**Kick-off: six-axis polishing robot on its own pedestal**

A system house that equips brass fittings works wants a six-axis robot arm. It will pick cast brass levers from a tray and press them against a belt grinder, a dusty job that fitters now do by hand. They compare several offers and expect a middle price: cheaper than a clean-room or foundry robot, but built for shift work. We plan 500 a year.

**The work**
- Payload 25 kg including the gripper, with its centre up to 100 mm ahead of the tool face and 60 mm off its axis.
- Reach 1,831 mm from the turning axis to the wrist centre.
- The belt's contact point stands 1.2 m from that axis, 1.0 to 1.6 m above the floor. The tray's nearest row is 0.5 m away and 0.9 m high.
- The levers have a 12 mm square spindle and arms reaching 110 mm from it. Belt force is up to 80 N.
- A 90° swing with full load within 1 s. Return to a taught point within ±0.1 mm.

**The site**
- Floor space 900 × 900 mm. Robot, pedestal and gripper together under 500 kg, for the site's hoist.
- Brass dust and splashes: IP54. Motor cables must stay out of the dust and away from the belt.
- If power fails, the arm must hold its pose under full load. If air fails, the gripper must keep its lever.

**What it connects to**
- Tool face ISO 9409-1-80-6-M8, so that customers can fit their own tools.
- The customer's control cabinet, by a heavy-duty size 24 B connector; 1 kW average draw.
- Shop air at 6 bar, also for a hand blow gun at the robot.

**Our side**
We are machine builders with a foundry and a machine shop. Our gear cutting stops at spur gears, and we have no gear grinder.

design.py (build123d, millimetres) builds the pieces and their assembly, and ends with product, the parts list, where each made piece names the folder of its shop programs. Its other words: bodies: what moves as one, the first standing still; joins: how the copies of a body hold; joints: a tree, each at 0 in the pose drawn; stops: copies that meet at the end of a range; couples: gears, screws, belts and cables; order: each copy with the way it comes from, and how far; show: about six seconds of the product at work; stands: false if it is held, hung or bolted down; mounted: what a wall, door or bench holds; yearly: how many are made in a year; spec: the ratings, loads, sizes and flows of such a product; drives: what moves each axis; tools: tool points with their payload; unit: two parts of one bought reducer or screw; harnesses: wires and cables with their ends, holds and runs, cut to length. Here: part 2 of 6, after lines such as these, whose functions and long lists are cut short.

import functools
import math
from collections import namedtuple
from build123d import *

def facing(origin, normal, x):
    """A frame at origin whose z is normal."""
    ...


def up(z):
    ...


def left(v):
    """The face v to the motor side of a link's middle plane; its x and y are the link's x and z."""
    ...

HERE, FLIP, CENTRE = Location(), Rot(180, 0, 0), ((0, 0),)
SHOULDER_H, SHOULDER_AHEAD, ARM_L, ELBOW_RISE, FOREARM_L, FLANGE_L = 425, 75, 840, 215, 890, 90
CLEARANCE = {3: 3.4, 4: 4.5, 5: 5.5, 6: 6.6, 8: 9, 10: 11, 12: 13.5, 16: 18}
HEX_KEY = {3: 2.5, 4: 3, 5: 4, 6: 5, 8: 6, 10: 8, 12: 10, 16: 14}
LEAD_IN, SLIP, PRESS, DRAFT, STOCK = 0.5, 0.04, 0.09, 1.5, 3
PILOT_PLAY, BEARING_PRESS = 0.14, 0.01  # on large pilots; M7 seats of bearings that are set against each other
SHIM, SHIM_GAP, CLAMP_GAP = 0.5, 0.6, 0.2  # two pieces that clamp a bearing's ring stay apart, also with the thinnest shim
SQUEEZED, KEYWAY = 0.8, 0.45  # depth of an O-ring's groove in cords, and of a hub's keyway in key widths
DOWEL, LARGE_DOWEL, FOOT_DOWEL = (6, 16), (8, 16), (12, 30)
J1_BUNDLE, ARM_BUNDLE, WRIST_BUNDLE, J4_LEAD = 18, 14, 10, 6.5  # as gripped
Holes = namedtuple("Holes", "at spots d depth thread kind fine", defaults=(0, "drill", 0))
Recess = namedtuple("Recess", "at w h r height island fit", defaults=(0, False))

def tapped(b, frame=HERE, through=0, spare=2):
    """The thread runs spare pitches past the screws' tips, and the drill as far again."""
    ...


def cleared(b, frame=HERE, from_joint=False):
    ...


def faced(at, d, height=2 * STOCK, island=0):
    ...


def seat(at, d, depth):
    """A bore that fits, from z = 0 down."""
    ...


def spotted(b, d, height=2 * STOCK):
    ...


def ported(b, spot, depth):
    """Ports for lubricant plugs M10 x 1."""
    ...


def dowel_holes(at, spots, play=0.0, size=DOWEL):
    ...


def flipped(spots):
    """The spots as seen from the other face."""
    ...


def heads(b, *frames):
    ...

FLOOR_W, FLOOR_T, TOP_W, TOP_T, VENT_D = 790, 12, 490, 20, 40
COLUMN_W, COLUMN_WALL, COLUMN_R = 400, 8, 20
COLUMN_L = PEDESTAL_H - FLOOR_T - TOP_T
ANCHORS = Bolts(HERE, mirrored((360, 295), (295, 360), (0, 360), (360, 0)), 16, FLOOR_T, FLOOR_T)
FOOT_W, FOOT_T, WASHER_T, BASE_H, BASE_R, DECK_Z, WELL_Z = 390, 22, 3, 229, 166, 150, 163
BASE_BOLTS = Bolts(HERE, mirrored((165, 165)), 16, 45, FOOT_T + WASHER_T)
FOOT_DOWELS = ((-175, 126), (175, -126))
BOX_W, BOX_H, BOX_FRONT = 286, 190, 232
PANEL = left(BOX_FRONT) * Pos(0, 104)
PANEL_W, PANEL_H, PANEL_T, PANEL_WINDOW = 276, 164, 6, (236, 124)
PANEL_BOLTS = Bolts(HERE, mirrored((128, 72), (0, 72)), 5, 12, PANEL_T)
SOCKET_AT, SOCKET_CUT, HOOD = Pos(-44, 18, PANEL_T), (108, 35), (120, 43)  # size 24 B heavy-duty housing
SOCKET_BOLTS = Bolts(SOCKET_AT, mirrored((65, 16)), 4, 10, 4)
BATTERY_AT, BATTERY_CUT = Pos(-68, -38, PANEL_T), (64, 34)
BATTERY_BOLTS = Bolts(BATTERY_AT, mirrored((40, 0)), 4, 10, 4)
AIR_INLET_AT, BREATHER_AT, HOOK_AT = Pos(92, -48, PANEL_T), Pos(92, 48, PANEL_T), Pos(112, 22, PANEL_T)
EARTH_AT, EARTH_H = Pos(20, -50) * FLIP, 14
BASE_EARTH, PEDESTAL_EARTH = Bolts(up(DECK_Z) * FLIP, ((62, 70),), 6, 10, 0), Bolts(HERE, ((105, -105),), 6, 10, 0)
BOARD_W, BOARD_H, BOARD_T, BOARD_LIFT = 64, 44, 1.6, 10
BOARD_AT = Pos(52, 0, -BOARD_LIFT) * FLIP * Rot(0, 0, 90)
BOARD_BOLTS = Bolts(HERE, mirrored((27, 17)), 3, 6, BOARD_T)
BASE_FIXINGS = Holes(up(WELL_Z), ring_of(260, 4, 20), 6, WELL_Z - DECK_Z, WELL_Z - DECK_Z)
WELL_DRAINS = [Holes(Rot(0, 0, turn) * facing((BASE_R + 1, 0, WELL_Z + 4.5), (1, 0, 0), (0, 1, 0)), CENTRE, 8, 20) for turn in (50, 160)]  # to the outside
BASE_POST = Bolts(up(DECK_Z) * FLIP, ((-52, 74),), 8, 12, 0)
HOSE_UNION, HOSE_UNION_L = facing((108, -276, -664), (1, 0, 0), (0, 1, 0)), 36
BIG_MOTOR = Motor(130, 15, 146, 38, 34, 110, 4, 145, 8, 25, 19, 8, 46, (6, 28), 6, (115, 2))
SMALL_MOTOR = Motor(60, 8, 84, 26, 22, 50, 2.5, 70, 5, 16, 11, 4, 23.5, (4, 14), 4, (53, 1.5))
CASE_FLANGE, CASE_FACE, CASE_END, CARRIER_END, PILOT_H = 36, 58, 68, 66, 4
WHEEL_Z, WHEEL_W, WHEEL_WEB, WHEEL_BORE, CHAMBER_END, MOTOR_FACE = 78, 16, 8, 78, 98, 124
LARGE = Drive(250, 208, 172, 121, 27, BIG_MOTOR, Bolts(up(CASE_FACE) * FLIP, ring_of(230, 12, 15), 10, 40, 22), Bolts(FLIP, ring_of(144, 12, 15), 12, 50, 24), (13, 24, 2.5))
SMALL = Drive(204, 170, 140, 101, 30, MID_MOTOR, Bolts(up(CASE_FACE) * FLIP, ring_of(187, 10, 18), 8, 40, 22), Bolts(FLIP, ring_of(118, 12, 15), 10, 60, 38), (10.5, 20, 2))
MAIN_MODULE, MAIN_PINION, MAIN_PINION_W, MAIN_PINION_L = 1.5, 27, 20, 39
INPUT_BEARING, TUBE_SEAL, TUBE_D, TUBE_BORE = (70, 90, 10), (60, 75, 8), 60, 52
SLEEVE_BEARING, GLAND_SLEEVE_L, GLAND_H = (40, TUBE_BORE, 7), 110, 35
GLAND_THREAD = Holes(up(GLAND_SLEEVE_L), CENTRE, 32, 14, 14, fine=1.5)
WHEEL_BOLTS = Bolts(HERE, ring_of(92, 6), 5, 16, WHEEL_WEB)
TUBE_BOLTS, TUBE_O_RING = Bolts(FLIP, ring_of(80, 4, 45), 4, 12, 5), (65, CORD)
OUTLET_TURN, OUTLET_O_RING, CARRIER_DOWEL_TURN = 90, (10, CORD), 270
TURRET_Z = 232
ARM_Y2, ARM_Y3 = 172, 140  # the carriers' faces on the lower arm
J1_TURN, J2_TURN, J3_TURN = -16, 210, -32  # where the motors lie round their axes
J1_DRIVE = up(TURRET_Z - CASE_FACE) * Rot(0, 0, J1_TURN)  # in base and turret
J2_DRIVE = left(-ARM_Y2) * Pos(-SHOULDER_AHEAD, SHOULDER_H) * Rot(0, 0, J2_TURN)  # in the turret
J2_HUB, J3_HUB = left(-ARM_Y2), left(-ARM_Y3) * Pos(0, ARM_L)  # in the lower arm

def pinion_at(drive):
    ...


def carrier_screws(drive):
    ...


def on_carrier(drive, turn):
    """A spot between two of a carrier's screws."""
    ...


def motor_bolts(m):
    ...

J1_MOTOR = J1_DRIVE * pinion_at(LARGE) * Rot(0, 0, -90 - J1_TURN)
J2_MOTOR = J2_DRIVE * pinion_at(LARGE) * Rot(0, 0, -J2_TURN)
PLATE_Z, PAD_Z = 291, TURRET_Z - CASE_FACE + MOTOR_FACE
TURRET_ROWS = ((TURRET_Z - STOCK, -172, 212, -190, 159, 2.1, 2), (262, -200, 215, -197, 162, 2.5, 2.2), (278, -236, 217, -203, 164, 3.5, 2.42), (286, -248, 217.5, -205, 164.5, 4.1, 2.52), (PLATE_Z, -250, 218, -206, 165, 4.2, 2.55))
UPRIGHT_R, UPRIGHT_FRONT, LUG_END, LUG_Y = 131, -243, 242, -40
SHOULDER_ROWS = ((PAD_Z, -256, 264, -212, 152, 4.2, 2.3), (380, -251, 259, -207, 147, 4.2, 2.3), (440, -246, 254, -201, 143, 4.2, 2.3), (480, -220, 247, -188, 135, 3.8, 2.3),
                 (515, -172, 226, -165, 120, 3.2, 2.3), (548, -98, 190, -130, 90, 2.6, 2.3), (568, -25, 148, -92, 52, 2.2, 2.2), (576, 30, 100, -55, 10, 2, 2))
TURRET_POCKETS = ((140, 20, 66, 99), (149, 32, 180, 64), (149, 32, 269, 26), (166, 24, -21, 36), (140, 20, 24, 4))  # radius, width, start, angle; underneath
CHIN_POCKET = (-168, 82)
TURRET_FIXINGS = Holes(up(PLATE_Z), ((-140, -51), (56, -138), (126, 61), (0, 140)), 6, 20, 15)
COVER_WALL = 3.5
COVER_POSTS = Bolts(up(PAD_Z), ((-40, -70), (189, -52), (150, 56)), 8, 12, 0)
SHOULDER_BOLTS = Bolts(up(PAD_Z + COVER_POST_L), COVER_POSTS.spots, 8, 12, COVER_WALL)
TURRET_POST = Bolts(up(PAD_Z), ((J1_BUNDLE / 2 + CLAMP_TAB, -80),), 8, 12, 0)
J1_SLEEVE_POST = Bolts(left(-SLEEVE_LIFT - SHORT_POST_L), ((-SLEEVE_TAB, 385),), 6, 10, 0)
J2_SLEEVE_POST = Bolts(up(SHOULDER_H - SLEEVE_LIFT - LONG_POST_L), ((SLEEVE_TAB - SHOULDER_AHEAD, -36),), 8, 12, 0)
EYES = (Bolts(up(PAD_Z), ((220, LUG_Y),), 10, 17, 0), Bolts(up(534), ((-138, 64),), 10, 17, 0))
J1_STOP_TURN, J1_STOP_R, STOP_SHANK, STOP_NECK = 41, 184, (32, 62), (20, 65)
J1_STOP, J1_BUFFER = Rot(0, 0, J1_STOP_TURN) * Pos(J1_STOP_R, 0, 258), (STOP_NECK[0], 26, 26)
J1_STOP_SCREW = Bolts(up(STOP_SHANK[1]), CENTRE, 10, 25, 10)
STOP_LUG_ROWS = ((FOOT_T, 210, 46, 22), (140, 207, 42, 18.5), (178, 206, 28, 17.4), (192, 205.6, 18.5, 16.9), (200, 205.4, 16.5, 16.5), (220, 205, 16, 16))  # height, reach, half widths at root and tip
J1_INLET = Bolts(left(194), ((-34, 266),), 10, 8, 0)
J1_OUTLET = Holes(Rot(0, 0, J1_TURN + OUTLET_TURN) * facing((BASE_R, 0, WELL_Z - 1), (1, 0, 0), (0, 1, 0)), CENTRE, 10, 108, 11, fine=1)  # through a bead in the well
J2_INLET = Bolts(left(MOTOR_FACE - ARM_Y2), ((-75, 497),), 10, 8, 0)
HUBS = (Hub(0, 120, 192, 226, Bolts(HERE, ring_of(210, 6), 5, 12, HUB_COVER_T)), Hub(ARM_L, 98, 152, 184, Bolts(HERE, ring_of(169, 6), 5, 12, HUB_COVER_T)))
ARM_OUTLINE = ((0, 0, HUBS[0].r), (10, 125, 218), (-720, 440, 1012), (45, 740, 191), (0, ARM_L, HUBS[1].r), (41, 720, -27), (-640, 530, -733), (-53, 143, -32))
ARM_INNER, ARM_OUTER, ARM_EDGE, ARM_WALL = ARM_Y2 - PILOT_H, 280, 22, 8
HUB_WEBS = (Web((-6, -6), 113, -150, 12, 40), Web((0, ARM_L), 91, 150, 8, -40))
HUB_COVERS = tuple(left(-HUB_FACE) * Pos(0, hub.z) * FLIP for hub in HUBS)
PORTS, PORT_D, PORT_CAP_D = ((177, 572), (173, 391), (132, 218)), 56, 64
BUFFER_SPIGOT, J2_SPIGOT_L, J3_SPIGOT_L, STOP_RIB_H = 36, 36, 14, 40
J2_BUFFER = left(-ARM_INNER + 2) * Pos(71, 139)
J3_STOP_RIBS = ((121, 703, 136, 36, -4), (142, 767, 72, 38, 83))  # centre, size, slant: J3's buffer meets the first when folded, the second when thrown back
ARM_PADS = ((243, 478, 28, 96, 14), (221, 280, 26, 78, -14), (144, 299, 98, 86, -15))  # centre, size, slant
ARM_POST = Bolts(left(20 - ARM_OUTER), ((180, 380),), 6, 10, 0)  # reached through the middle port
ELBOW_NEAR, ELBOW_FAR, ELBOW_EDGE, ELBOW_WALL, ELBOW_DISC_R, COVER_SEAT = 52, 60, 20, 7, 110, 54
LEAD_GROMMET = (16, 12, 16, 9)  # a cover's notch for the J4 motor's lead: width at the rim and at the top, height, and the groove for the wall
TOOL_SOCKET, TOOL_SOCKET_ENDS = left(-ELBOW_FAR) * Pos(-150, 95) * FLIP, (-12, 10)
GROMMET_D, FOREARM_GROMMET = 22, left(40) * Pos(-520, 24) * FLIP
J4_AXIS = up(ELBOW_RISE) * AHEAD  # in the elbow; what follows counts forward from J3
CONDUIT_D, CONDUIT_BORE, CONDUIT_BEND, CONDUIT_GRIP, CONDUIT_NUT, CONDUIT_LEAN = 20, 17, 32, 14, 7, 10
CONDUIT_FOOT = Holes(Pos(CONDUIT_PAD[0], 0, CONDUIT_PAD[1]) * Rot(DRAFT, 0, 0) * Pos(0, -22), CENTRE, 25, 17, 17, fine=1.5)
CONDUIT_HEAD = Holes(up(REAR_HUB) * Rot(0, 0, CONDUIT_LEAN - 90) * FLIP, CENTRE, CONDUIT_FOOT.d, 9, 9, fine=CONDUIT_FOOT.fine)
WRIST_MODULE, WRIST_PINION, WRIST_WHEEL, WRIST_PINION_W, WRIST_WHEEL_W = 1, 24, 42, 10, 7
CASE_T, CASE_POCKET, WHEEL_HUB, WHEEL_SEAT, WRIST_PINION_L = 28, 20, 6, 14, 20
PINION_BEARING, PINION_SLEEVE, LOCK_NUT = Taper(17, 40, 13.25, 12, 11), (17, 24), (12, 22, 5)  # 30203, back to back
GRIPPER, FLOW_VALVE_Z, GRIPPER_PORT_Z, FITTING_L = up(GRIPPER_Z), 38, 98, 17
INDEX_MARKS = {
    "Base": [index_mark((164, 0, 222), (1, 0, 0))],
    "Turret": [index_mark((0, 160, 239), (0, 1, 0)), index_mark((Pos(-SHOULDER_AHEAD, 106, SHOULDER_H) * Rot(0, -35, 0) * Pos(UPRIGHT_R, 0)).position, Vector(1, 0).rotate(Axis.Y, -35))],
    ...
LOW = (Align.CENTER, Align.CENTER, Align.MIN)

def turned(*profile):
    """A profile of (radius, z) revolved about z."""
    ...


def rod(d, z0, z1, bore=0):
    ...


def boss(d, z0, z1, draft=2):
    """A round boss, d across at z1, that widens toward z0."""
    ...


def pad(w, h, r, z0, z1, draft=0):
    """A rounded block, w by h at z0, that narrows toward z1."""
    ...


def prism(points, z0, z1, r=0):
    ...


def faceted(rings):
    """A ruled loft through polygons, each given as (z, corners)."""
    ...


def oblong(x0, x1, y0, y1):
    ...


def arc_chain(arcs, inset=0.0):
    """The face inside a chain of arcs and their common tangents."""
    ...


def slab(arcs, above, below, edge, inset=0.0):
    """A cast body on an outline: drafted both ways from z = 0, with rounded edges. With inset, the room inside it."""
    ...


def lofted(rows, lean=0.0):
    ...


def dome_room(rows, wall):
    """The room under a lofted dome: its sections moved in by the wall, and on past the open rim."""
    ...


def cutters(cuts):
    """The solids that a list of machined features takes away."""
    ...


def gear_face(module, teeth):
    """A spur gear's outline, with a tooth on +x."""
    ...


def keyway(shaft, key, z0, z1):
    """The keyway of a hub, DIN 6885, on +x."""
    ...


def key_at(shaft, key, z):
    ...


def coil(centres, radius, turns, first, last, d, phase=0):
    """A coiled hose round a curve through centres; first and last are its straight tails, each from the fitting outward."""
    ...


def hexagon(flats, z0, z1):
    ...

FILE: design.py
def make_gland(bundle):
    with BuildPart() as gland:
        add([rod(GLAND_THREAD.d, -10, 0), rod(39, 0, 2), hexagon(36, 2, 9), hexagon(36, 13, 25), turned((0, 9), (17, 9), (17, GLAND_H, 4), (0, GLAND_H))])
        add(turned((0, -10), (13.5, -10), (13.5, 12), (bundle / 2, GLAND_H - 15), (bundle / 2, GLAND_H), (0, GLAND_H)), mode=Mode.SUBTRACT)
    return gland.part


STRAIGHT_SOCKET, SWEPT_SOCKET = up(CONDUIT_NUT), facing((CONDUIT_BEND, 0, CONDUIT_NUT + CONDUIT_BEND), (1, 0, 0), (0, 1, 0))  # where the conduit ends in its fittings


def make_conduit_fitting(swept):
    socket = SWEPT_SOCKET if swept else STRAIGHT_SOCKET
    with BuildPart() as fitting:
        add([rod(CONDUIT_FOOT.d, -9, 0), hexagon(30, 0, CONDUIT_NUT)])
        Hole(CONDUIT_BORE / 2)
        if swept:
            with BuildSketch(Plane(STRAIGHT_SOCKET)):
                Circle(CONDUIT_D / 2 + 1)
                Circle(CONDUIT_BORE / 2, mode=Mode.SUBTRACT)
            revolve(axis=Axis((CONDUIT_BEND, 0, CONDUIT_NUT), (0, 1, 0)), revolution_arc=90)
        add(socket * turned((CONDUIT_D / 2, 0), (CONDUIT_D / 2, -3), (14, -3, 1), (14, CONDUIT_GRIP, 1), (CONDUIT_D / 2, CONDUIT_GRIP, LEAD_IN)))
    return fitting.part


def conduit_path():
    """In the elbow, from the straight fitting to the swept one."""
    ends = CONDUIT_FOOT.at * STRAIGHT_SOCKET, J4_AXIS * CONDUIT_HEAD.at * SWEPT_SOCKET
    foot, head = ([(at * up(z)).position for z in (0, CONDUIT_GRIP + 2)] for at in ends)
    tails = Edge.make_line(*foot), Edge.make_line(*head[::-1])
    return Wire([tails[0], Edge.make_spline([foot[1], head[1]], [tails[0] % 0, tails[1] % 0]), tails[1]])


def make_conduit():
    path = conduit_path()
    with BuildPart() as conduit:
        with BuildSketch(Plane(path @ 0, z_dir=path % 0)):
            Circle(CONDUIT_D / 2)
            Circle(CONDUIT_BORE / 2, mode=Mode.SUBTRACT)
        sweep(path=path)
    return conduit.part


def lead_notch(grow, y0, y1, foot=0.0):
    """The tapered outline of a lead grommet, grown all round."""
    rim, top, height, _ = LEAD_GROMMET
    return left(0) * prism(((-rim / 2 - grow, foot), (rim / 2 + grow, foot), (top / 2 + grow, height + grow), (-top / 2 - grow, height + grow)), y0, y1)


@functools.cache
def make_lead_grommet():
    *_, height, groove_w = LEAD_GROMMET
    with BuildPart() as grommet:
        add([lead_notch(0, -groove_w / 2, groove_w / 2), lead_notch(2, groove_w / 2, groove_w / 2 + 2), lead_notch(2, -groove_w / 2 - 2, -groove_w / 2)])
        add(up(height / 2) * left(0) * rod(J4_LEAD, -groove_w, groove_w), mode=Mode.SUBTRACT)
    return grommet.part


@functools.cache
def make_lock_nut():
    with BuildPart() as nut:
        add(rod(LOCK_NUT[1], 0, LOCK_NUT[2], LOCK_NUT[0]))
        with PolarLocations(LOCK_NUT[1] / 2, 4):
            Box(3, 3, 10, mode=Mode.SUBTRACT)
    return nut.part


@functools.cache
def make_end_screw(d):
    with BuildPart() as screw:
        add(turned((0, -2 * d), (d / 2, -2 * d, 0.4), (d / 2, 0), (3 * d - 4, 0), (3 * d - 4, d / 3), (d, d / 3), (0.6 * d, 0.75 * d), (0, 0.75 * d)))
        add(hexagon(HEX_KEY[d] - 1, d / 4, d), mode=Mode.SUBTRACT)
    return screw.part


@functools.cache
def make_key(w, length):
    with BuildPart() as key:
        with BuildSketch():
            SlotOverall(length, w)
        extrude(amount=w)
    return key.part


@functools.cache
def make_sleeve(bore, outside, length=SHIM, *edge):
    return turned((bore / 2, 0), (outside / 2, 0, *edge), (outside / 2, length, *edge), (bore / 2, length))


@functools.cache
def make_dowel(d, length):
    return turned((0, 0), (d / 2, 0, 0.6), (d / 2, length, 0.6), (0, length))


def dowels(at, spots, size=DOWEL):
    return [at * Pos(x, y, -size[1] / 2) * make_dowel(*size) for x, y in spots]


@functools.cache
def make_ring(size, outer):
    bore, outside, w = size
    pitch, h = (bore + outside) / 4, min(0.25 * w, (outside - bore) / 8)
    if outer:
        return turned((pitch + 0.25, 0), (outside / 2, 0, 0.5), (outside / 2, w, 0.5), (pitch + 0.25, w), (pitch + 0.25, w / 2 + h), (pitch + 0.25 + h, w / 2), (pitch + 0.25, w / 2 - h))
    return turned((bore / 2, 0, 0.5), (pitch - 0.25, 0), (pitch - 0.25, w / 2 - h), (pitch + 0.2, w / 2 - h), (pitch + 0.2 + h, w / 2), (pitch + 0.2, w / 2 + h), (pitch - 0.25, w / 2 + h), (pitch - 0.25, w), (bore / 2, w, 0.5))


@functools.cache
def make_taper_ring(size, outer):
    bore, outside, front = size.bore / 2, size.outside / 2, size.width - size.cone
    race = lambda z: 0.4 * bore + 0.6 * outside + z * math.tan(math.radians(13))
    if outer:
        return turned((race(0), 0), (outside, 0, 0.5), (outside, size.cup, 0.3), (race(size.cup), size.cup))
    low, high, small_rib, large_rib = front + 1.5, size.cup, 0.7 * bore + 0.3 * outside, 0.45 * bore + 0.55 * outside
    return turned((bore, front, 0.3), (small_rib, front), (small_rib, low), (race(low) - SLIP, low), (race(high) - SLIP, high), (large_rib, high), (large_rib, size.width), (bore, size.width, 0.5))


@functools.cache
def make_seal(size):
    """A lip seal with a dust lip, at its free size; its air side lies on z = 0."""
    r, h, w = size[0] / 2, (size[1] - size[0]) / 2, size[2]
    return turned(*[(r + a * h, b * w) for a, b in ((0.93, 0), (1.02, 0.1), (1.02, 0.9), (0.93, 1), (0.72, 1), (0.72, 0.3), (0.36, 0.3), (0.36, 0.92), (0.2, 0.92), (-0.09, 0.72), (0.2, 0.3), (0, 0.1), (0.1, 0))])


@functools.cache
def make_eye_bolt():
    with BuildPart() as bolt:  # DIN 580 M10
        add(turned((0, -17), (5, -17, 0.7), (5, 0), (12.5, 0), (12.5, 4), (2.5, 8), (0, 8)))
        with Locations(Location((0, 0, 23), (90, 0, 0))):
            Torus(17.5, 5)
    return bolt.part


@functools.cache
def make_plug():
    with BuildPart() as plug:
        add(turned((0, -8), (5, -8, 0.6), (5, 0), (7, 0), (7, 3, 0.5), (0, 3)))
        add(hexagon(5, -2, 3), mode=Mode.SUBTRACT)
    return plug.part


@functools.cache
def make_flush_plug(d, length, key):
    with BuildPart() as plug:
        add(turned((0, -length), (d / 2, -length, 0.6), (d / 2, 0), (0, 0)))
        add(hexagon(key, -0.45 * length, 0), mode=Mode.SUBTRACT)
    return plug.part


def make_nut():
    with BuildPart() as nut:  # ISO 4032 M12
        add(hexagon(18, 0, 10.8))
        Hole(6)
    return nut.part


@functools.cache
def make_port_cap():
    return turned((0, 3), (PORT_CAP_D / 2, 2.5, 1.5), (PORT_CAP_D / 2, 0), (PORT_D / 2, 0), (PORT_D / 2, -ARM_WALL), (PORT_D / 2 + 0.8, -ARM_WALL - 1), (PORT_D / 2 - 1, -13), (PORT_D / 2 - 3, -13), (PORT_D / 2 - 3, 0), (0, 0))


def make_tool_socket():
    with BuildPart() as socket:
        add([rod(12, *TOOL_SOCKET_ENDS), rod(16, -ELBOW_WALL, 0), hexagon(22, 0, 4)])
    return socket.part


def make_grommet():
    r = GROMMET_D / 2
    return turned((r - 2, 2, 1), (r + 3, 2, 1), (r + 3, 0), (r, 0), (r, -7.8), (r + 0.8, -8.5), (r - 1, -11), (r - 2, -11), (r - 2, -5), (4.5, -5), (4.5, -4), (r - 2, -4))


@functools.cache
def make_tie_mount():
    with BuildPart() as mount:
        add([pad(28, 28, 2, 0, 1.5), pad(10, 12, 1, 1.5, 5.5)])
        with Locations(up(2.7)):
            Box(10, 5.5, 2.4, mode=Mode.SUBTRACT)
    return mount.part


@functools.cache
def make_o_ring(bore, cord):
    """As it lies in its groove above z = 0, pressed on the face below."""
    with BuildPart() as ring:
        with Locations(up(SQUEEZED * cord / 2)):
            Torus((bore + cord) / 2, cord / 2)
    return ring.part


def groove(bore, cord):
    return rod(bore + 2.7 * cord, 0, SQUEEZED * cord, bore)


@functools.cache
def make_fitting():
    with BuildPart() as fitting:
        add(turned((0, -4), (2.5, -4), (2.5, 0), (5, 0), (5, 14), (4, 14), (4, 15), (5, 15), (5, FITTING_L), (0, FITTING_L)))
        add(turned((0, -4), (1.25, -4), (1.25, 5), (3, 5), (3, FITTING_L), (0, FITTING_L)), mode=Mode.SUBTRACT)
    return fitting.part


BANJO_MOUTHS = tuple(facing((0, side * 14, 8), (0, side, 0), (1, 0, 0)) for side in (-1, 1))


@functools.cache
def make_banjo(mouths):
    """A body on an M5 stud with one or two push-in barrels across it."""
    with BuildPart() as banjo:
        add(turned((0, -4), (2.5, -4), (2.5, 0), (6, 0), (6, 15, 1), (0, 15)))
        for at in BANJO_MOUTHS[:mouths]:
            add(at * rod(10, -13, 0))
            add(at * rod(6, -7, 0), mode=Mode.SUBTRACT)
    return banjo.part


# ================================================================ servo motors
def power_socket(m):
    return facing((m.square / 2, 0, m.stator + m.brake / 2), (1, 0, 0), (0, 1, 0))


def encoder_socket(m):
    return Rot(0, 0, 60 * (m is SMALL_MOTOR)) * facing((0.25 * m.square + 14, 0, m.stator + m.brake + m.encoder / 2), (1, 0, 0), (0, 1, 0))


POWER_PLUG, ENCODER_PLUG = (20, 38), (12, 24)  # the wrist motors' sealed right-angle plugs: diameter and reach


def plug_insert(d):
    return pad(0.6 * d, 0.5 * d, 1, -3, 0)


def plug_tail(d, reach):
    return facing((0, reach, d / 2), (0, 1, 0), (1, 0, 0))


def make_angled_plug(d, reach):
    with BuildPart() as angled:
        add([turned((0, 0), (d / 2, 0), (d / 2, d, 2), (0, d)), plug_insert(d)])
        add(plug_tail(d, reach) * turned((0, -reach), (0.375 * d, -reach), (0.375 * d, 0, 1.5), (0, 0)))
    return angled.part


def rotor_profile(m, gap=0.0):
    """Journals and magnet pack; with gap, the room for them."""
    journal, pack = m.shaft / 2 + 2.5 + gap / 10, 0.27 * m.square + gap
    return [(journal, -m.collar), (journal, m.flange + 8 - gap / 5), (pack, m.flange + 8 - gap / 5), (pack, m.stator - 10 + gap / 5), (journal, m.stator - 10 + gap / 5), (journal, m.stator)]


@functools.cache
def make_stator(m):
    with BuildPart() as stator:
        for height, corner in ((m.flange, 0.04), (m.stator, 0.29)):
            with BuildSketch() as section:
                Rectangle(m.square, m.square)
                chamfer(section.vertices(), corner * m.square + 2 * (height > m.flange))
            extrude(amount=height)
        add(turned((0, 0), (m.pilot / 2 - SLIP / 2, 0), (m.pilot / 2 - SLIP / 2, -m.pilot_h, 0.5), (0, -m.pilot_h)))
        add(turned((0, -m.collar), *rotor_profile(m, 0.5), (0, m.stator)), mode=Mode.SUBTRACT)
        add([*cutters(cleared(motor_bolts(m))), groove(*m.o_ring)], mode=Mode.SUBTRACT)
    return stator.part


def motor_key(m):
    return key_at(m.shaft, m.key[0], -(m.collar + m.reach) / 2)


@functools.cache
def make_rotor(m):
    disc, end = m.stator + 0.2 * m.brake, m.stator + m.brake + 8
    with BuildPart() as rotor:
        add(turned((0, -m.reach), (m.shaft / 2, -m.reach, 0.5), (m.shaft / 2, -m.collar), *rotor_profile(m), (5, m.stator), (5, end), (0, end)))
        add(rod(0.62 * m.square, disc, disc + 3))  # brake disc
        add(rod(32, end - 2, end))  # code disc
        add(motor_key(m) * make_key(*m.key), mode=Mode.SUBTRACT)
        add(rod(m.end, -m.reach, 2.4 * m.end - m.reach), mode=Mode.SUBTRACT)
    return rotor.part


@functools.cache
def make_brake(m):
    disc = m.stator + 0.2 * m.brake
    with BuildPart() as brake:
        add(rod(0.92 * m.square, m.stator, m.stator + m.brake))
        add(power_socket(m) * pad(m.brake - 2, m.brake - 4, 3, -10, 0))
        if m is SMALL_MOTOR:
            add(power_socket(m) * plug_insert(POWER_PLUG[0]), mode=Mode.SUBTRACT)
        add([rod(11, m.stator, m.stator + m.brake), rod(0.62 * m.square + 2, disc - 0.2, disc + 3.2)], mode=Mode.SUBTRACT)
    return brake.part


@functools.cache
def make_encoder(m):
    foot, r = m.stator + m.brake, 0.25 * m.square + 10
    with BuildPart() as encoder:
        add(turned((18, foot), (r, foot), (r, foot + m.encoder, 4), (0, foot + m.encoder), (0, foot + 9), (18, foot + 9)))
        add(encoder_socket(m) * pad(18, 14, 2, -8, 0))
        if m is SMALL_MOTOR:
            add(encoder_socket(m) * plug_insert(ENCODER_PLUG[0]), mode=Mode.SUBTRACT)
    return encoder.part


# ================================================================ main drives
MAIN_BEARINGS_AT = (15, 52)


def main_bearing(drive):
    return drive.carrier, drive.carrier + 22, 14


def main_seal(drive):
    return drive.carrier, drive.carrier + 22, 8


def case_o_ring(drive):
    return drive.body + 2, 1.5


def carrier_o_ring(drive):
    return drive.carrier - 8, 1.5


@functools.cache
def make_reducer_case(drive):
    body, bore, pins = (drive.body - PILOT_PLAY) / 2, main_bearing(drive)[1] / 2, drive.carrier / 2 + 7
    with BuildPart() as case:
        add(turned((bore, 6), (body, 6, 1), (body, CASE_FLANGE), (drive.flange / 2, CASE_FLANGE, 1), (drive.flange / 2, CASE_FACE, 1), (body, CASE_FACE), (body, CASE_END, 1), (bore, CASE_END),
                   (bore, 52), (pins, 52), (pins, 29), (bore, 29)))
        add([*cutters(cleared(drive.case_bolts)), drive.case_bolts.at * groove(*case_o_ring(drive))], mode=Mode.SUBTRACT)
    return case.part


def carrier_cuts(drive):
    return [*tapped(carrier_screws(drive)), *tapped(TUBE_BOLTS), *dowel_holes(FLIP, flipped(on_carrier(drive, CARRIER_DOWEL_TURN)), size=LARGE_DOWEL),
            Holes(up(CARRIER_END), on_carrier(drive, OUTLET_TURN), 8, CARRIER_END)]


@functools.cache
def make_reducer_carrier(drive):
    r = drive.carrier / 2
    with BuildPart() as carrier:
        add(turned((TUBE_D / 2 + SLIP / 2, 0), (r - PILOT_PLAY / 2, 0, 0.5), (r - PILOT_PLAY / 2, 5), (r, 5), (r, 30), (r + 6.5, 30), (r + 6.5, 40), (r, 40), (r, 41), (r + 6.5, 41), (r + 6.5, 51), (r, 51), (r, CARRIER_END),
                   (40, CARRIER_END), (40, 55.9), (35.05, 55.9), (35.05, 43), (TUBE_D / 2 + SLIP / 2, 43)))
        add([*cutters(carrier_cuts(drive)), groove(*carrier_o_ring(drive)), groove(*TUBE_O_RING), Pos(*on_carrier(drive, OUTLET_TURN)[0]) * groove(*OUTLET_O_RING)], mode=Mode.SUBTRACT)
    return carrier.part


INPUT_CUTS = tapped(WHEEL_BOLTS, up(WHEEL_Z), 9)


@functools.cache
def make_reducer_input():
    journal, end = INPUT_BEARING[0] / 2, CHAMBER_END + INPUT_BEARING[2]
    with BuildPart() as sleeve:
        add(turned((31.5, 44), (journal, 44, LEAD_IN), (journal, 56), (39, 56), (39, WHEEL_Z - 9), (52, WHEEL_Z - 9), (52, WHEEL_Z), ((WHEEL_BORE - SLIP) / 2, WHEEL_Z), ((WHEEL_BORE - SLIP) / 2, CHAMBER_END, 0.5),
                   (journal, CHAMBER_END), (journal, end, 0.5), (31.5, end)))
        add(cutters(INPUT_CUTS), mode=Mode.SUBTRACT)
    return sleeve.part


def wheel_blank(drive):
    tip = MAIN_MODULE * (drive.teeth + 2) / 2
    return (WHEEL_BORE / 2, 0, LEAD_IN), (tip, 0), (tip, WHEEL_W), (tip - 12, WHEEL_W), (tip - 16, WHEEL_WEB), (WHEEL_BORE / 2, WHEEL_WEB)


@functools.cache
def make_centre_wheel(drive):
    tip = MAIN_MODULE * (drive.teeth + 2) / 2
    with BuildPart() as wheel:
        extrude(gear_face(MAIN_MODULE, drive.teeth), WHEEL_W, dir=(0, 0, 1))
        add(turned((0, 0), (WHEEL_BORE / 2 + LEAD_IN, 0), (WHEEL_BORE / 2, LEAD_IN), (WHEEL_BORE / 2, WHEEL_WEB), (tip - 16, WHEEL_WEB), (tip - 12, WHEEL_W), (0, WHEEL_W)), mode=Mode.SUBTRACT)
        add(cutters(cleared(WHEEL_BOLTS)), mode=Mode.SUBTRACT)
    return wheel.part


# A keyed gear: teeth from z = 0, then its hub.
Gear = namedtuple("Gear", "module teeth width hub length bore key")
MOTOR_PINION = Gear(MAIN_MODULE, MAIN_PINION, MAIN_PINION_W, 32, MAIN_PINION_L, BIG_MOTOR.shaft, 6)
STAGE_PINION = Gear(WRIST_MODULE, WRIST_PINION, WRIST_PINION_W, 19, WRIST_PINION_L, SMALL_MOTOR.shaft, 4)
STAGE_WHEEL = Gear(WRIST_MODULE, WRIST_WHEEL, WRIST_WHEEL_W, PINION_SLEEVE[1], WRIST_WHEEL_W + WHEEL_HUB, WHEEL_SEAT, 5)


@functools.cache
def make_gear(g):
    with BuildPart() as gear:
        extrude(gear_face(g.module, g.teeth), g.width, dir=(0, 0, 1))
        Cylinder(g.hub / 2, g.length, align=LOW)
        add(cutters(seat(up(g.length), g.bore, g.length)), mode=Mode.SUBTRACT)
        add(keyway(g.bore, g.key, 0, g.length), mode=Mode.SUBTRACT)
    return gear.part


TUBE_SEAT, TUBE_SHOULDER = SLEEVE_BEARING[1] - 2 * BEARING_PRESS, MOTOR_FACE + 2 - SLEEVE_BEARING[2]
# Every lip seal runs on a track to DIN 3760: hardened, plunge-ground, and with a cone that leads the lip on.
CABLE_TUBE = ((TUBE_BORE / 2, -TUBE_BOLTS.grip, 2), (46, -TUBE_BOLTS.grip, 0.5), (46, 0), (TUBE_D / 2, 0), (TUBE_D / 2, MOTOR_FACE - 2), (TUBE_D / 2 - 1.8, MOTOR_FACE + 2), (TUBE_SEAT / 2, MOTOR_FACE + 2, LEAD_IN),
              (TUBE_SEAT / 2, TUBE_SHOULDER), (TUBE_BORE / 2 - 1, TUBE_SHOULDER), (TUBE_BORE / 2 - 1, TUBE_SHOULDER - 3), (TUBE_BORE / 2, TUBE_SHOULDER - 7))


@functools.cache
def make_cable_tube():
    with BuildPart() as tube:
        add(turned(*CABLE_TUBE))
        add(cutters(cleared(TUBE_BOLTS)), mode=Mode.SUBTRACT)
    return tube.part


def gland_sleeve():
    (d, _, w), core, end = SLEEVE_BEARING, (GLAND_THREAD.d - GLAND_THREAD.fine) / 2, GLAND_SLEEVE_L
    return ((17, -w, 1), ((d - SLIP) / 2, -w, LEAD_IN), ((d - SLIP) / 2, 0), (d / 2 + 1.5, 0), (d / 2 + 1.5, 3), (d / 2, 4.5), (d / 2, end, LEAD_IN),
            (core, end), (core, end - GLAND_THREAD.depth), (17, end - GLAND_THREAD.depth))


@functools.cache
def make_gland_sleeve():
    return machined(gland_sleeve(), [GLAND_THREAD])


@functools.cache
def make_edge_bush():
    r = (TUBE_BORE - PILOT_PLAY) / 2
    return turned((r - 1.5, 3, 2), (r + 2.5, 3, 1), (r + 2.5, 0), (r, 0), (r, -6.5), (r - 1.5, -6.5, 1))


def gear_room(drive):
    """The cored gear chamber behind a reducer, with stock on its seats."""
    wheel = MAIN_MODULE * (drive.teeth + 2) / 2
    return turned((0, 40), (wheel, 40), (wheel, CHAMBER_END - STOCK, 3), (28, CHAMBER_END - STOCK), (28, MOTOR_FACE + 12), (0, MOTOR_FACE + 12))


def drive_cuts(drive, at, motor_at, motor_pad=()):
    """What the link that carries a reducer's case and its motor is machined to."""
    m, level = drive.motor, lambda z: at * up(z) * FLIP
    seal_z = CHAMBER_END + INPUT_BEARING[2]
    return [*seat(level(CASE_FACE), drive.body, CASE_END + 1 - CASE_FACE), *faced(level(CHAMBER_END), MAIN_MODULE * (drive.teeth + 2) + 5.5, CHAMBER_END - CASE_END - 1),
            *seat(level(CHAMBER_END), INPUT_BEARING[1], INPUT_BEARING[2]), *faced(level(seal_z + 1), 82, 1), *seat(level(seal_z + 1), TUBE_SEAL[1], TUBE_SEAL[2]),
            *faced(level(MOTOR_FACE + 9), TUBE_D + 4, MOTOR_FACE - seal_z), *tapped(drive.case_bolts, at),
            *(motor_pad or [Recess(motor_at, m.square + 8, m.square + 8, 11, 10)]), *seat(motor_at, m.pilot, m.pilot_h + 1), Holes(motor_at * up(-m.pilot_h - 1), CENTRE, 46, 52, 0, "flat"), *tapped(motor_bolts(m), motor_at, spare=1.6)]


# ================================================================ pedestal
def make_floor_plate():
    with BuildPart() as plate:
        with BuildSketch():
            RectangleRounded(FLOOR_W, FLOOR_W, 15)
            with Locations(*ANCHORS.spots):
                Circle(10, mode=Mode.SUBTRACT)
            Circle(VENT_D / 2, mode=Mode.SUBTRACT)  # vents and drains the welded column
        extrude(amount=FLOOR_T)
    return plate.part


def make_column():
    with BuildPart() as column:
        with BuildSketch():
            RectangleRounded(COLUMN_W, COLUMN_W, COLUMN_R)
            offset(amount=-COLUMN_WALL, mode=Mode.SUBTRACT)
        extrude(amount=COLUMN_L)
    return column.part


ROBOT_SEAT = up(TOP_T)  # milled flat after welding
TOP_PLATE_CUTS = [*tapped(BASE_BOLTS, ROBOT_SEAT, TOP_T), *tapped(PEDESTAL_EARTH, ROBOT_SEAT), *dowel_holes(ROBOT_SEAT, FOOT_DOWELS, size=FOOT_DOWEL)]


def top_plate_blank(thickness):
    return pad(TOP_W, TOP_W, 8, 0, thickness)


def make_top_plate():
    with BuildPart() as plate:
        add(top_plate_blank(TOP_T))
        add(cutters(TOP_PLATE_CUTS), mode=Mode.SUBTRACT)
    return plate.part


# ================================================================ base
def base_outside():
    with BuildPart() as base:
        add(pad(FOOT_W, FOOT_W, 30, -STOCK, FOOT_T + 2, 3))
        add(turned((0, -STOCK), (190, -STOCK), (188, 28), (178, 95), (BASE_R, DECK_Z), (BASE_R - 2, BASE_H, 2), (0, BASE_H)))
        fillet(base.edges().filter_by(GeomType.CIRCLE).filter_by(lambda e: e.radius > 100).filter_by_position(Axis.Z, 90, 155), 60)
        add(Pos(0, 94 - BOX_FRONT) * pad(BOX_W + 4, 200, 10, -STOCK, BOX_H, 1.1))  # connector box
        for turn in (0, 90, 180):  # ribs from the skirt to the feet
            for y in (-88, 88):
                add(Rot(0, 0, turn) * faceted([(FOOT_T, oblong(120, 191, y - 11, y + 11)), (150, oblong(122, 136, y - 7, y + 7))]))
        lug = lambda r, w, tip: ((140, -w - 12), (160, -w - 12), (174, -w), (r - 4, -tip), (r, 4 - tip), (r, tip - 4), (r - 4, tip), (174, w), (160, w + 12), (140, w + 12))
        add(Rot(0, 0, J1_STOP_TURN + 90) * faceted([(z, lug(*sizes)) for z, *sizes in STOP_LUG_ROWS]))  # J1's stop
        add(turned((0, 181), (98, 181), (108, WELL_Z), (154, WELL_Z, 5), (156, BASE_H + 1), (0, BASE_H + 1)), mode=Mode.SUBTRACT)  # the reducer's well
        add(Rot(0, 0, J1_TURN + OUTLET_TURN) * faceted([(WELL_Z - 3, oblong(95, 159, -11, 11)), (175, oblong(96, 158, -10, 10))]))  # over the grease outlet
    return base.part


def base_room():
    with BuildPart() as room:
        add(Pos(0, -140) * pad(BOX_W - 26, 160, 8, 14, BOX_H - 11))
        add(rod(328, DECK_Z, BASE_H), mode=Mode.SUBTRACT)
        add(turned((0, -30), (178, -30), (178, 28), (168, 95), (156, DECK_Z, 6), (108, DECK_Z), (104, DECK_Z - STOCK), (45, DECK_Z - STOCK), (45, 200), (0, 200)))
        add([PANEL * pad(*PANEL_WINDOW, 10, -30, 0), left(BOX_FRONT) * prism(oblong(-BOX_W / 2 - 4, BOX_W / 2 + 4, -STOCK, BOX_H + 2), 0, 12)])
    return room.part


BASE_CUTS = [Recess(FLIP * Pos(0, 15), 460, 520, 35, 2 * STOCK), *faced(up(DECK_Z) * FLIP, 216, STOCK), *cleared(LARGE.carrier_bolts, J1_DRIVE), *tapped(BASE_POST),
             *faced(J1_DRIVE * up(PILOT_H), 210, STOCK), *seat(J1_DRIVE * up(PILOT_H), LARGE.carrier, PILOT_H), *faced(up(DECK_Z - 1), 96, 25),
             *tapped(BASE_EARTH), *dowel_holes(FLIP, flipped(FOOT_DOWELS), SLIP, FOOT_DOWEL),
             *dowel_holes(J1_DRIVE, on_carrier(LARGE, CARRIER_DOWEL_TURN), SLIP, LARGE_DOWEL), Holes(J1_DRIVE, on_carrier(LARGE, OUTLET_TURN), 8, 12),
             Holes(up(FOOT_T + 4), BASE_BOLTS.spots, 34, 4, 0, "flat"), Holes(up(FOOT_T), BASE_BOLTS.spots, CLEARANCE[16], FOOT_T)]

BASE_JIG_CUTS = [*tapped(PANEL_BOLTS, PANEL), J1_OUTLET, *WELL_DRAINS, *INDEX_MARKS["Base"]]


def make_base():
    with BuildPart() as base:
        add(base_outside())
        add(base_room(), mode=Mode.SUBTRACT)
        add(cutters([*BASE_CUTS, *BASE_JIG_CUTS, BASE_FIXINGS]), mode=Mode.SUBTRACT)
    return base.part


PANEL_CUTS = [*tapped(SOCKET_BOLTS, through=PANEL_T), *tapped(BATTERY_BOLTS, through=PANEL_T), *tapped(BOARD_BOLTS, BOARD_AT * up(-BOARD_LIFT), PANEL_T),
              *[Holes(at, CENTRE, d, PANEL_T, PANEL_T, fine=fine) for at, d, fine in ((HOOK_AT, 5, 0), (EARTH_AT, 6, 0), (BREATHER_AT, 6, 0), (AIR_INLET_AT, 12, 1))]]


def make_panel():
    with BuildPart() as panel:
        with BuildSketch():
            RectangleRounded(PANEL_W, PANEL_H, 5)
            for at, size in ((SOCKET_AT, SOCKET_CUT), (BATTERY_AT, BATTERY_CUT)):
                with Locations(at * up(-PANEL_T)):
                    RectangleRounded(*size, 2, mode=Mode.SUBTRACT)
        extrude(amount=PANEL_T)
        add(cutters(PANEL_CUTS + cleared(PANEL_BOLTS)), mode=Mode.SUBTRACT)
    return panel.part


INSERT = (SOCKET_CUT[0] - 2, SOCKET_CUT[1] - 2, 3)


def hood_pegs():
    return [Pos(0, y, 31) * Rot(0, turn, 0) * turned((0, HOOD[0] / 2 - 1), (2, HOOD[0] / 2 - 1), (2, HOOD[0] / 2 + 0.7, 0.3), (0, HOOD[0] / 2 + 0.7)) for turn in (90, -90) for y in (-6, 6)]


def make_socket():
    with BuildPart() as socket:
        add([pad(HOOD[0] + 20, HOOD[1], 4, 0, 4), pad(*HOOD, 5, 4, 27), pad(*INSERT, -8, 39)])
        with Locations(*[(side * (HOOD[0] / 2 + 3), 0, 22) for side in (-1, 1)]):
            Box(6, 22, 26)  # locking levers
        add([*cutters(cleared(SOCKET_BOLTS._replace(at=HERE))), *hood_pegs()], mode=Mode.SUBTRACT)
    return socket.part


POWER_GLAND, SIGNAL_GLAND = (facing((x, -46, 72), (0, -1, 0), (1, 0, 0)) for x in (36, -4))  # M32 and M20


def make_hood():
    with BuildPart() as hood:
        add(pad(*HOOD, 5, 27, 100))
        fillet(hood.faces().sort_by(Axis.Z)[-1].edges(), 4)
        add([Pos(x, 3) * pad(14, HOOD[1] + 1, 5, 40, 104, 1) for x in (-36, 0, 36)])  # ribs
        add(hood_pegs())
        for at, flats in ((POWER_GLAND, 36), (SIGNAL_GLAND, 24)):
            add([at * hexagon(flats, -26, -12), at * turned((0, -12), (flats / 2 - 1, -12), (flats / 2 - 1, 0, 3), (0, 0))])
        add(pad(*INSERT, 27, 39), mode=Mode.SUBTRACT)
    return hood.part


def make_battery_box():
    with BuildPart() as box:
        add([pad(92, 42, 4, 0, 4), pad(62, 32, 3, -58, 0), pad(58, 8, 2, 4, 7)])
        add(cutters(cleared(BATTERY_BOLTS._replace(at=HERE))), mode=Mode.SUBTRACT)
    return box.part


def make_battery_board():
    with BuildPart() as board:
        Box(BOARD_W, BOARD_H, BOARD_T, align=LOW)
        with Locations(*BOARD_BOLTS.spots):
            Hole(1.6)
    return board.part


def make_air_inlet():
    with BuildPart() as tee:  # supply from the left, blow gun in front, arm behind
        add(turned((0, -10), (6, -10, 0.5), (6, 0), (9, 0), (9, 6), (7.5, 6), (7.5, 40, 1), (0, 40)))
        add(up(18) * Rot(0, -90, 0) * rod(14, 0, 24))
        add([rod(6, -10, 28), rod(8, 28, 40), up(18) * Rot(0, -90, 0) * turned((0, 0), (2.5, 0), (2.5, 12), (4, 12), (4, 24), (0, 24))], mode=Mode.SUBTRACT)
    return tee.part


def make_breather():
    with BuildPart() as breather:
        add([rod(6, -6, 0), hexagon(17, 0, 6), turned((0, 6), (8, 6), (8, 14, 2), (0, 14))])
    return breather.part


@functools.cache
def make_earth_stud():
    with BuildPart() as stud:
        add([rod(6, -PANEL_T, EARTH_H + 8), hexagon(10, 0, EARTH_H)])
    return stud.part


def make_hook():
    return turned((0, -6), (2.5, -6), (2.5, 0), (7, 0), (7, 24), (4, 24), (4, 49), (5.5, 49), (5.5, 52, 1), (0, 52))


GUN_EYE, GUN_DROP = (11, 2), 2  # the eye passes the peg's head, and drops behind it
GUN_AT = HOOK_AT * Pos(-GUN_EYE[0], -GUN_EYE[1] - GUN_DROP, 36)
GUN_INLET = facing((24, -108, 0), (0, -1, 0), (1, 0, 0))


def make_blow_gun():
    with BuildPart() as gun:
        add(prism(((-22, 22), (-6, 34), (22, 18), (36, -4), (36, -108), (12, -108), (10, -38), (0, -32), (-8, -60), (-22, -56)), -12, 12, 5))
        fillet(gun.faces().filter_by(Plane.XY).edges(), 3)
        add(make_gun_nozzle(), mode=Mode.SUBTRACT)
        with Locations(GUN_EYE):
            Hole(4 + GUN_DROP)
    return gun.part


def make_gun_nozzle():
    with BuildPart() as nozzle:
        with BuildLine() as path:
            FilletPolyline((-6, 20), (-40, 116), (-68, 144), radius=30)
        with BuildSketch(Plane(path.line @ 0, z_dir=path.line % 0)):
            Circle(3.5)
        sweep()
    return nozzle.part


def make_gun_coupling():
    return turned((0, 0), (7, 0), (7, 8), (11, 8, 1), (11, 40, 1), (7.5, 40), (7.5, 56), (4, 56), (4, 44), (0, 44))


def make_hose_union():
    end = HOSE_UNION_L / 2
    with BuildPart() as union:
        add(turned((2.5, 0), (6, 0), (7.5, 3), (7.5, end - 3), (5.5, end - 3), (5.5, end - 1.5), (7, end - 1.5), (7, end), (4, end), (4, 2), (2.5, 2)))
        mirror(about=Plane.XY)
    return union.part


def hose_tail(at, *ends):
    return [(at * up(z)).position for z in ends]


def make_supply_hose():
    centres = ((72, -296, 0), (80, -272, -130), (86, -250, -320), (74, -248, -440), (30, -248, -540), (12, -250, -620), (36, -256, -684), (76, -264, -704))
    return coil(centres, 35, 17, hose_tail(PANEL * AIR_INLET_AT, 28, 44), hose_tail(HOSE_UNION * FLIP, 2, HOSE_UNION_L / 2 + 2), 8, 200)


def make_gun_hose():
    centres = ((158, -300, -655), (128, -324, -540), (108, -338, -420), (118, -346, -260), (150, -322, -105))
    return coil(centres, 35, 11.5, hose_tail(HOSE_UNION, 2, HOSE_UNION_L / 2 + 2), hose_tail(PANEL * GUN_AT * GUN_INLET, 44, 64), 8, 20)


# ================================================================ turret
def upright():
    """The wall that carries J2: a web to the front, and the drum of the gear chamber."""
    near, far, x = ARM_Y2 - MOTOR_FACE - 2, ARM_Y2 - CASE_FACE + 2, -SHOULDER_AHEAD
    web = ((UPRIGHT_FRONT + 8, 260, 10), (x + 80, 260, 10), (x + 50, SHOULDER_H + 93, 30), (x, SHOULDER_H, UPRIGHT_R + 3), (UPRIGHT_FRONT + 42, 425, 38))
    drum = ((x - UPRIGHT_R + 5, 260, 10), (x + UPRIGHT_R - 5, 260, 10), (x, SHOULDER_H, UPRIGHT_R))
    walls = []
    for outline, y0, y1 in ((web, near, 82), (drum, 60, far)):
        with BuildPart() as wall:
            extrude(Plane.XZ * arc_chain(outline), amount=150, dir=(0, 1, 0))
            add(faceted([(240, oblong(-300, 120, y0 - 6, y1 + 6)), (565, oblong(-300, 120, y0, y1))]), mode=Mode.INTERSECT)
            fillet([edge for face in wall.faces().sort_by(SortBy.AREA)[-2:] for edge in face.edges()], 4)
            split(bisect_by=Plane.XY.offset(PLATE_Z))
        walls.append(wall.part)
    return walls


def turret_outside():
    with BuildPart() as turret:
        add(lofted(TURRET_ROWS))
        chin = lambda x0, x1, y: ((x0, 20), (x1, 20), (x1, y - 12), (x1 - 40, y), (x0 + 44, y), (x0 + 12, y - 28), (x0, y - 66))
        add(faceted([(238, chin(-140, 60, 108)), (PLATE_Z - 24, chin(UPRIGHT_FRONT - 1, 78, 160)), (PLATE_Z, chin(UPRIGHT_FRONT - 2, 79, 161))]))  # under the upright; J2's buffer lands on it
        add(faceted([(239, oblong(-176, -120, 56, 150)), (260, oblong(-204, -118, 54, 157)), (PLATE_Z, oblong(-205, -117, 53, 158))]))  # bracket under the buffer's front landing
        add(Pos(LUG_END - 70, LUG_Y) * pad(140, 110, 24, PLATE_Z, 262, 3))  # lifting lug
        ledge = lambda back: ((26, -130), (26, back - 198), (62, back - 211), (148 - back / 2, back - 195), (212 - back, back - 150), (LUG_END - 1 - 1.4 * back, -76), (150, -76))
        cheek = lambda back, rise: ((-76, -150), (-130, -110), (rise - 212, -110), (rise - 206, back - 152), (rise / 2 - 168, back - 186), (-76, back / 3 - 200))
        add(faceted([(254, ledge(34)), (272, ledge(1)), (PLATE_Z, ledge(0))]))  # runs from the lug round the motor side
        add(faceted([(244, cheek(58, 72)), (264, cheek(5, 24)), (PLATE_Z, cheek(0, 0))]))  # under J2's motor
        add(upright())
        add([J1_MOTOR * pad(136, 136, 10, PLATE_Z - PAD_Z - 2, STOCK, 3), boss(84, PLATE_Z - 2, PAD_Z, 5)])
        add([Pos(x, y) * boss(24, PLATE_Z - 2, PAD_Z + 2, 5) for x, y in COVER_POSTS.spots + TURRET_POST.spots] + [Pos(*EYES[0].spots[0]) * boss(29, PLATE_Z - 2, PAD_Z + 2, 5)])
        add([Pos(*EYES[1].spots[0]) * boss(26, 490, 544), heads(J2_SLEEVE_POST, HERE)[0] * boss(24, -13, 2, 5)])
        parting, top = PLATE_Z - J1_STOP.position.Z, STOP_SHANK[1] + J1_STOP_SCREW.grip + 2
        add(J1_STOP * turned((0, -2), (38, -2, 3), (39.5, parting), (38, top, 3), (0, top)))  # socket of J1's stop pin
        for radius, width, start, angle in TURRET_POCKETS:
            with BuildSketch(Plane.XY.offset(TURRET_Z - 4)):
                SlotArc(Edge.make_circle(radius, start_angle=start, end_angle=start + angle), width)
            extrude(amount=51, taper=2, mode=Mode.SUBTRACT)
    return turret.part


def turret_rooms():
    """J1's gear chamber, which reaches up into the upright's foot; J2's; and a pocket in the chin."""
    foot = left(0) * prism(((-108, 286), (-70, 286), (-56, 258), (38, 258), (38, 356), (-24, 320), (-108, 320)), -84, -66, 5)
    chamber = gear_room(LARGE) + pinion_at(LARGE) * rod(40, -54, -8)
    return J1_DRIVE * chamber + foot, J2_DRIVE * chamber, Pos(*CHIN_POCKET) * pad(48, 40, 12, TURRET_Z, 326, 2)


J2_MOTOR_PAD = [Recess(J2_MOTOR * Pos(0, 5), 138, 128, 11, 10), Recess(J2_MOTOR * Pos(0, -54), 138, 24, 5.5, 10)]  # a small cutter does the strip along the plate
STOP_SOCKET = [Recess(J1_STOP * FLIP * Pos(12, 0), 68, 100, 21, 30), *seat(J1_STOP * FLIP, STOP_SHANK[0], 3), Holes(J1_STOP * FLIP, CENTRE, *STOP_SHANK, 0, "ream"),
               *spotted(J1_STOP_SCREW._replace(at=heads(J1_STOP_SCREW, J1_STOP)[0]), 20, 2), *cleared(J1_STOP_SCREW, J1_STOP)]  # with room below it for the bent pin
TURRET_CUTS = [Recess(up(TURRET_Z) * FLIP * Pos(20, 15), 440, 400, 120, STOCK), *drive_cuts(LARGE, J1_DRIVE, J1_MOTOR), *STOP_SOCKET,
               *faced(J2_DRIVE * up(CASE_FACE) * FLIP, LARGE.flange + 3, 9), *drive_cuts(LARGE, J2_DRIVE, J2_MOTOR, J2_MOTOR_PAD),
               *[cut for b, d, height in ((COVER_POSTS, 18, 4), (TURRET_POST, 18, 4), (J2_SLEEVE_POST, 18, 4), (J1_SLEEVE_POST, 18, 7), (EYES[0], 26, 4), (EYES[1], 46, 26)) for cut in spotted(b, d, height) + tapped(b)],
               *ported(J1_INLET, 12, 14), *ported(J2_INLET, 6, 27)]
GREASE_WAY = Holes(J1_INLET.at, J1_INLET.spots, 8.5, 109)


def make_turret():
    with BuildPart() as turret:
        add(turret_outside())
        add(turret_rooms(), mode=Mode.SUBTRACT)
        add(cutters([*TURRET_CUTS, TURRET_FIXINGS, GREASE_WAY, *INDEX_MARKS["Turret"]]), mode=Mode.SUBTRACT)
    return turret.part


STOP_PIN = ((0, -STOP_NECK[1]), ((STOP_NECK[0] - SLIP) / 2, -STOP_NECK[1], 1.5), ((STOP_NECK[0] - SLIP) / 2, -6), ((STOP_SHANK[0] - SLIP) / 2, 0), ((STOP_SHANK[0] - SLIP) / 2, STOP_SHANK[1], 1), (0, STOP_SHANK[1]))


def make_j1_stop_pin():
    return machined(STOP_PIN, tapped(J1_STOP_SCREW))


# A moulded cover: its skin, the room under it, what is trimmed from its rim, its screw wells and its ears.
Moulding = namedtuple("Moulding", "skin room trims wells ears")


def well_shapes(b, grow=0.0):
    """The wells that sink a cover's screws; grown by the wall, the bosses round them."""
    return [at * turned((0, -grow), (b.d + 2 + grow, -grow), (b.d + 6 + grow, 115), (0, 115)) for at in heads(b, HERE)] if b else []


def screw_holes(*rows):
    return [hole for b in rows if b for hole in cutters(cleared(b))]


def moulded(m):
    with BuildPart() as cover:
        add(m.skin)
        with BuildPart(mode=Mode.SUBTRACT):
            add(m.room)
            for shape in well_shapes(m.wells, COVER_WALL):
                add(shape, mode=Mode.SUBTRACT)
        for shape in m.trims + well_shapes(m.wells) + screw_holes(m.wells, m.ears):
            add(shape, mode=Mode.SUBTRACT)
    return cover.part


def shoulder_moulding():
    gap = left(0) * prism(((-225, 280), (-213, 311), (-136, 366), (130, 370), (158, 388), (160, 412), (246, 506), (290, 506), (290, 280)), -200, 260, 4)
    wall = faceted([(280, oblong(-300, 118, 30, 200)), (590, oblong(-300, 98, 43, 200))])  # clears the upright and the sweep of J2's buffer
    return Moulding(lofted(SHOULDER_ROWS), dome_room(SHOULDER_ROWS, COVER_WALL), [gap, wall], SHOULDER_BOLTS, None)


def make_shoulder_cover():
    return moulded(shoulder_moulding())


# ================================================================ lower arm
ARM_PARTING = left(-(ARM_INNER + ARM_OUTER) / 2)
ARM_HALF = (ARM_OUTER - ARM_INNER) / 2
ARM_FACE = left(-ARM_INNER)


def arm_outside():
    with BuildPart() as arm:
        add(ARM_PARTING * slab(ARM_OUTLINE, ARM_HALF, ARM_HALF, ARM_EDGE))
        add([J2_HUB * boss(190, 0, PILOT_H + STOCK), J3_HUB * boss(164, -54, PILOT_H + STOCK, 12)])
        add([at * boss(hub.cover + 2, -28, STOCK) for at, hub in zip(HUB_COVERS, HUBS)])
        add([ARM_FACE * Pos(x, z) * Rot(0, 0, slant) * pad(w, h, 8, -2, 2, 10) for x, z, w, h, slant in ARM_PADS])
        add(J2_BUFFER * boss(58, -4, 2, 10))
        add([ARM_FACE * Pos(x, z) * Rot(0, 0, slant) * pad(w, h, 14, -ARM_HALF, STOP_RIB_H, 3) for x, z, w, h, slant in J3_STOP_RIBS])
    return arm.part


def web_window(web):
    """The middle of a web's window, with z out of the hub."""
    return ARM_PARTING * Pos(*web.centre) * Rot(0, 0, web.window_turn) * facing((web.r + web.wall / 2, 0, 0), (1, 0, 0), (0, 1, 0))


def hub_web(web):
    (x, z), depth = web.centre, ARM_HALF - ARM_WALL / 2
    inside = ((x, z, web.r), (x, z + web.leg, web.r))
    with BuildPart() as wall:
        extrude(ARM_PARTING * arc_chain(inside, -web.wall), amount=depth, both=True, taper=-DRAFT)
        extrude(ARM_PARTING * arc_chain(inside), amount=depth, both=True, taper=DRAFT, mode=Mode.SUBTRACT)
        add(web_window(web) * rod(TUBE_BORE, -20, 20), mode=Mode.SUBTRACT)
    return wall.part


def arm_room():
    with BuildPart() as room:
        add(ARM_PARTING * slab(ARM_OUTLINE, ARM_HALF, ARM_HALF, ARM_EDGE, ARM_WALL))
        add([J2_HUB * boss(236, 5, -LARGE.carrier_bolts.grip - STOCK, 30), J3_HUB * boss(200, -20, -SMALL.carrier_bolts.grip - STOCK, 30)], mode=Mode.SUBTRACT)  # hub floors
        add([at * boss(2 * hub.r - 4, 0, -20, 30) for at, hub in zip(HUB_COVERS, HUBS)], mode=Mode.SUBTRACT)  # rims for the cover screws
        add([hub_web(web) for web in HUB_WEBS], mode=Mode.SUBTRACT)
        add(J2_BUFFER * turned((0, -2), (46, -2), (46, -10), (33, -20), (30, -J2_SPIGOT_L - 4), (19, -60), (17, ARM_INNER - ARM_OUTER), (0, ARM_INNER - ARM_OUTER)), mode=Mode.SUBTRACT)  # a pillar ties J2's buffer to both walls
        add(ARM_FACE * Pos(137, 745) * pad(166, 140, 30, 0, -2 * ARM_WALL, 30), mode=Mode.SUBTRACT)  # behind J3's stops
        add(ARM_POST.at * Pos(*PORTS[1]) * boss(54, -14, 2, 10), mode=Mode.SUBTRACT)  # under the harness's clamp
        add([at * rod(hub.window, -24, 10) for at, hub in zip(HUB_COVERS, HUBS)] + [at * rod(90, -45, 14) for at in (J2_HUB, J3_HUB)])
        add([ARM_FACE * Pos(x, z) * rod(PORT_D - 5, -12, 8) for x, z in PORTS])
    return room.part
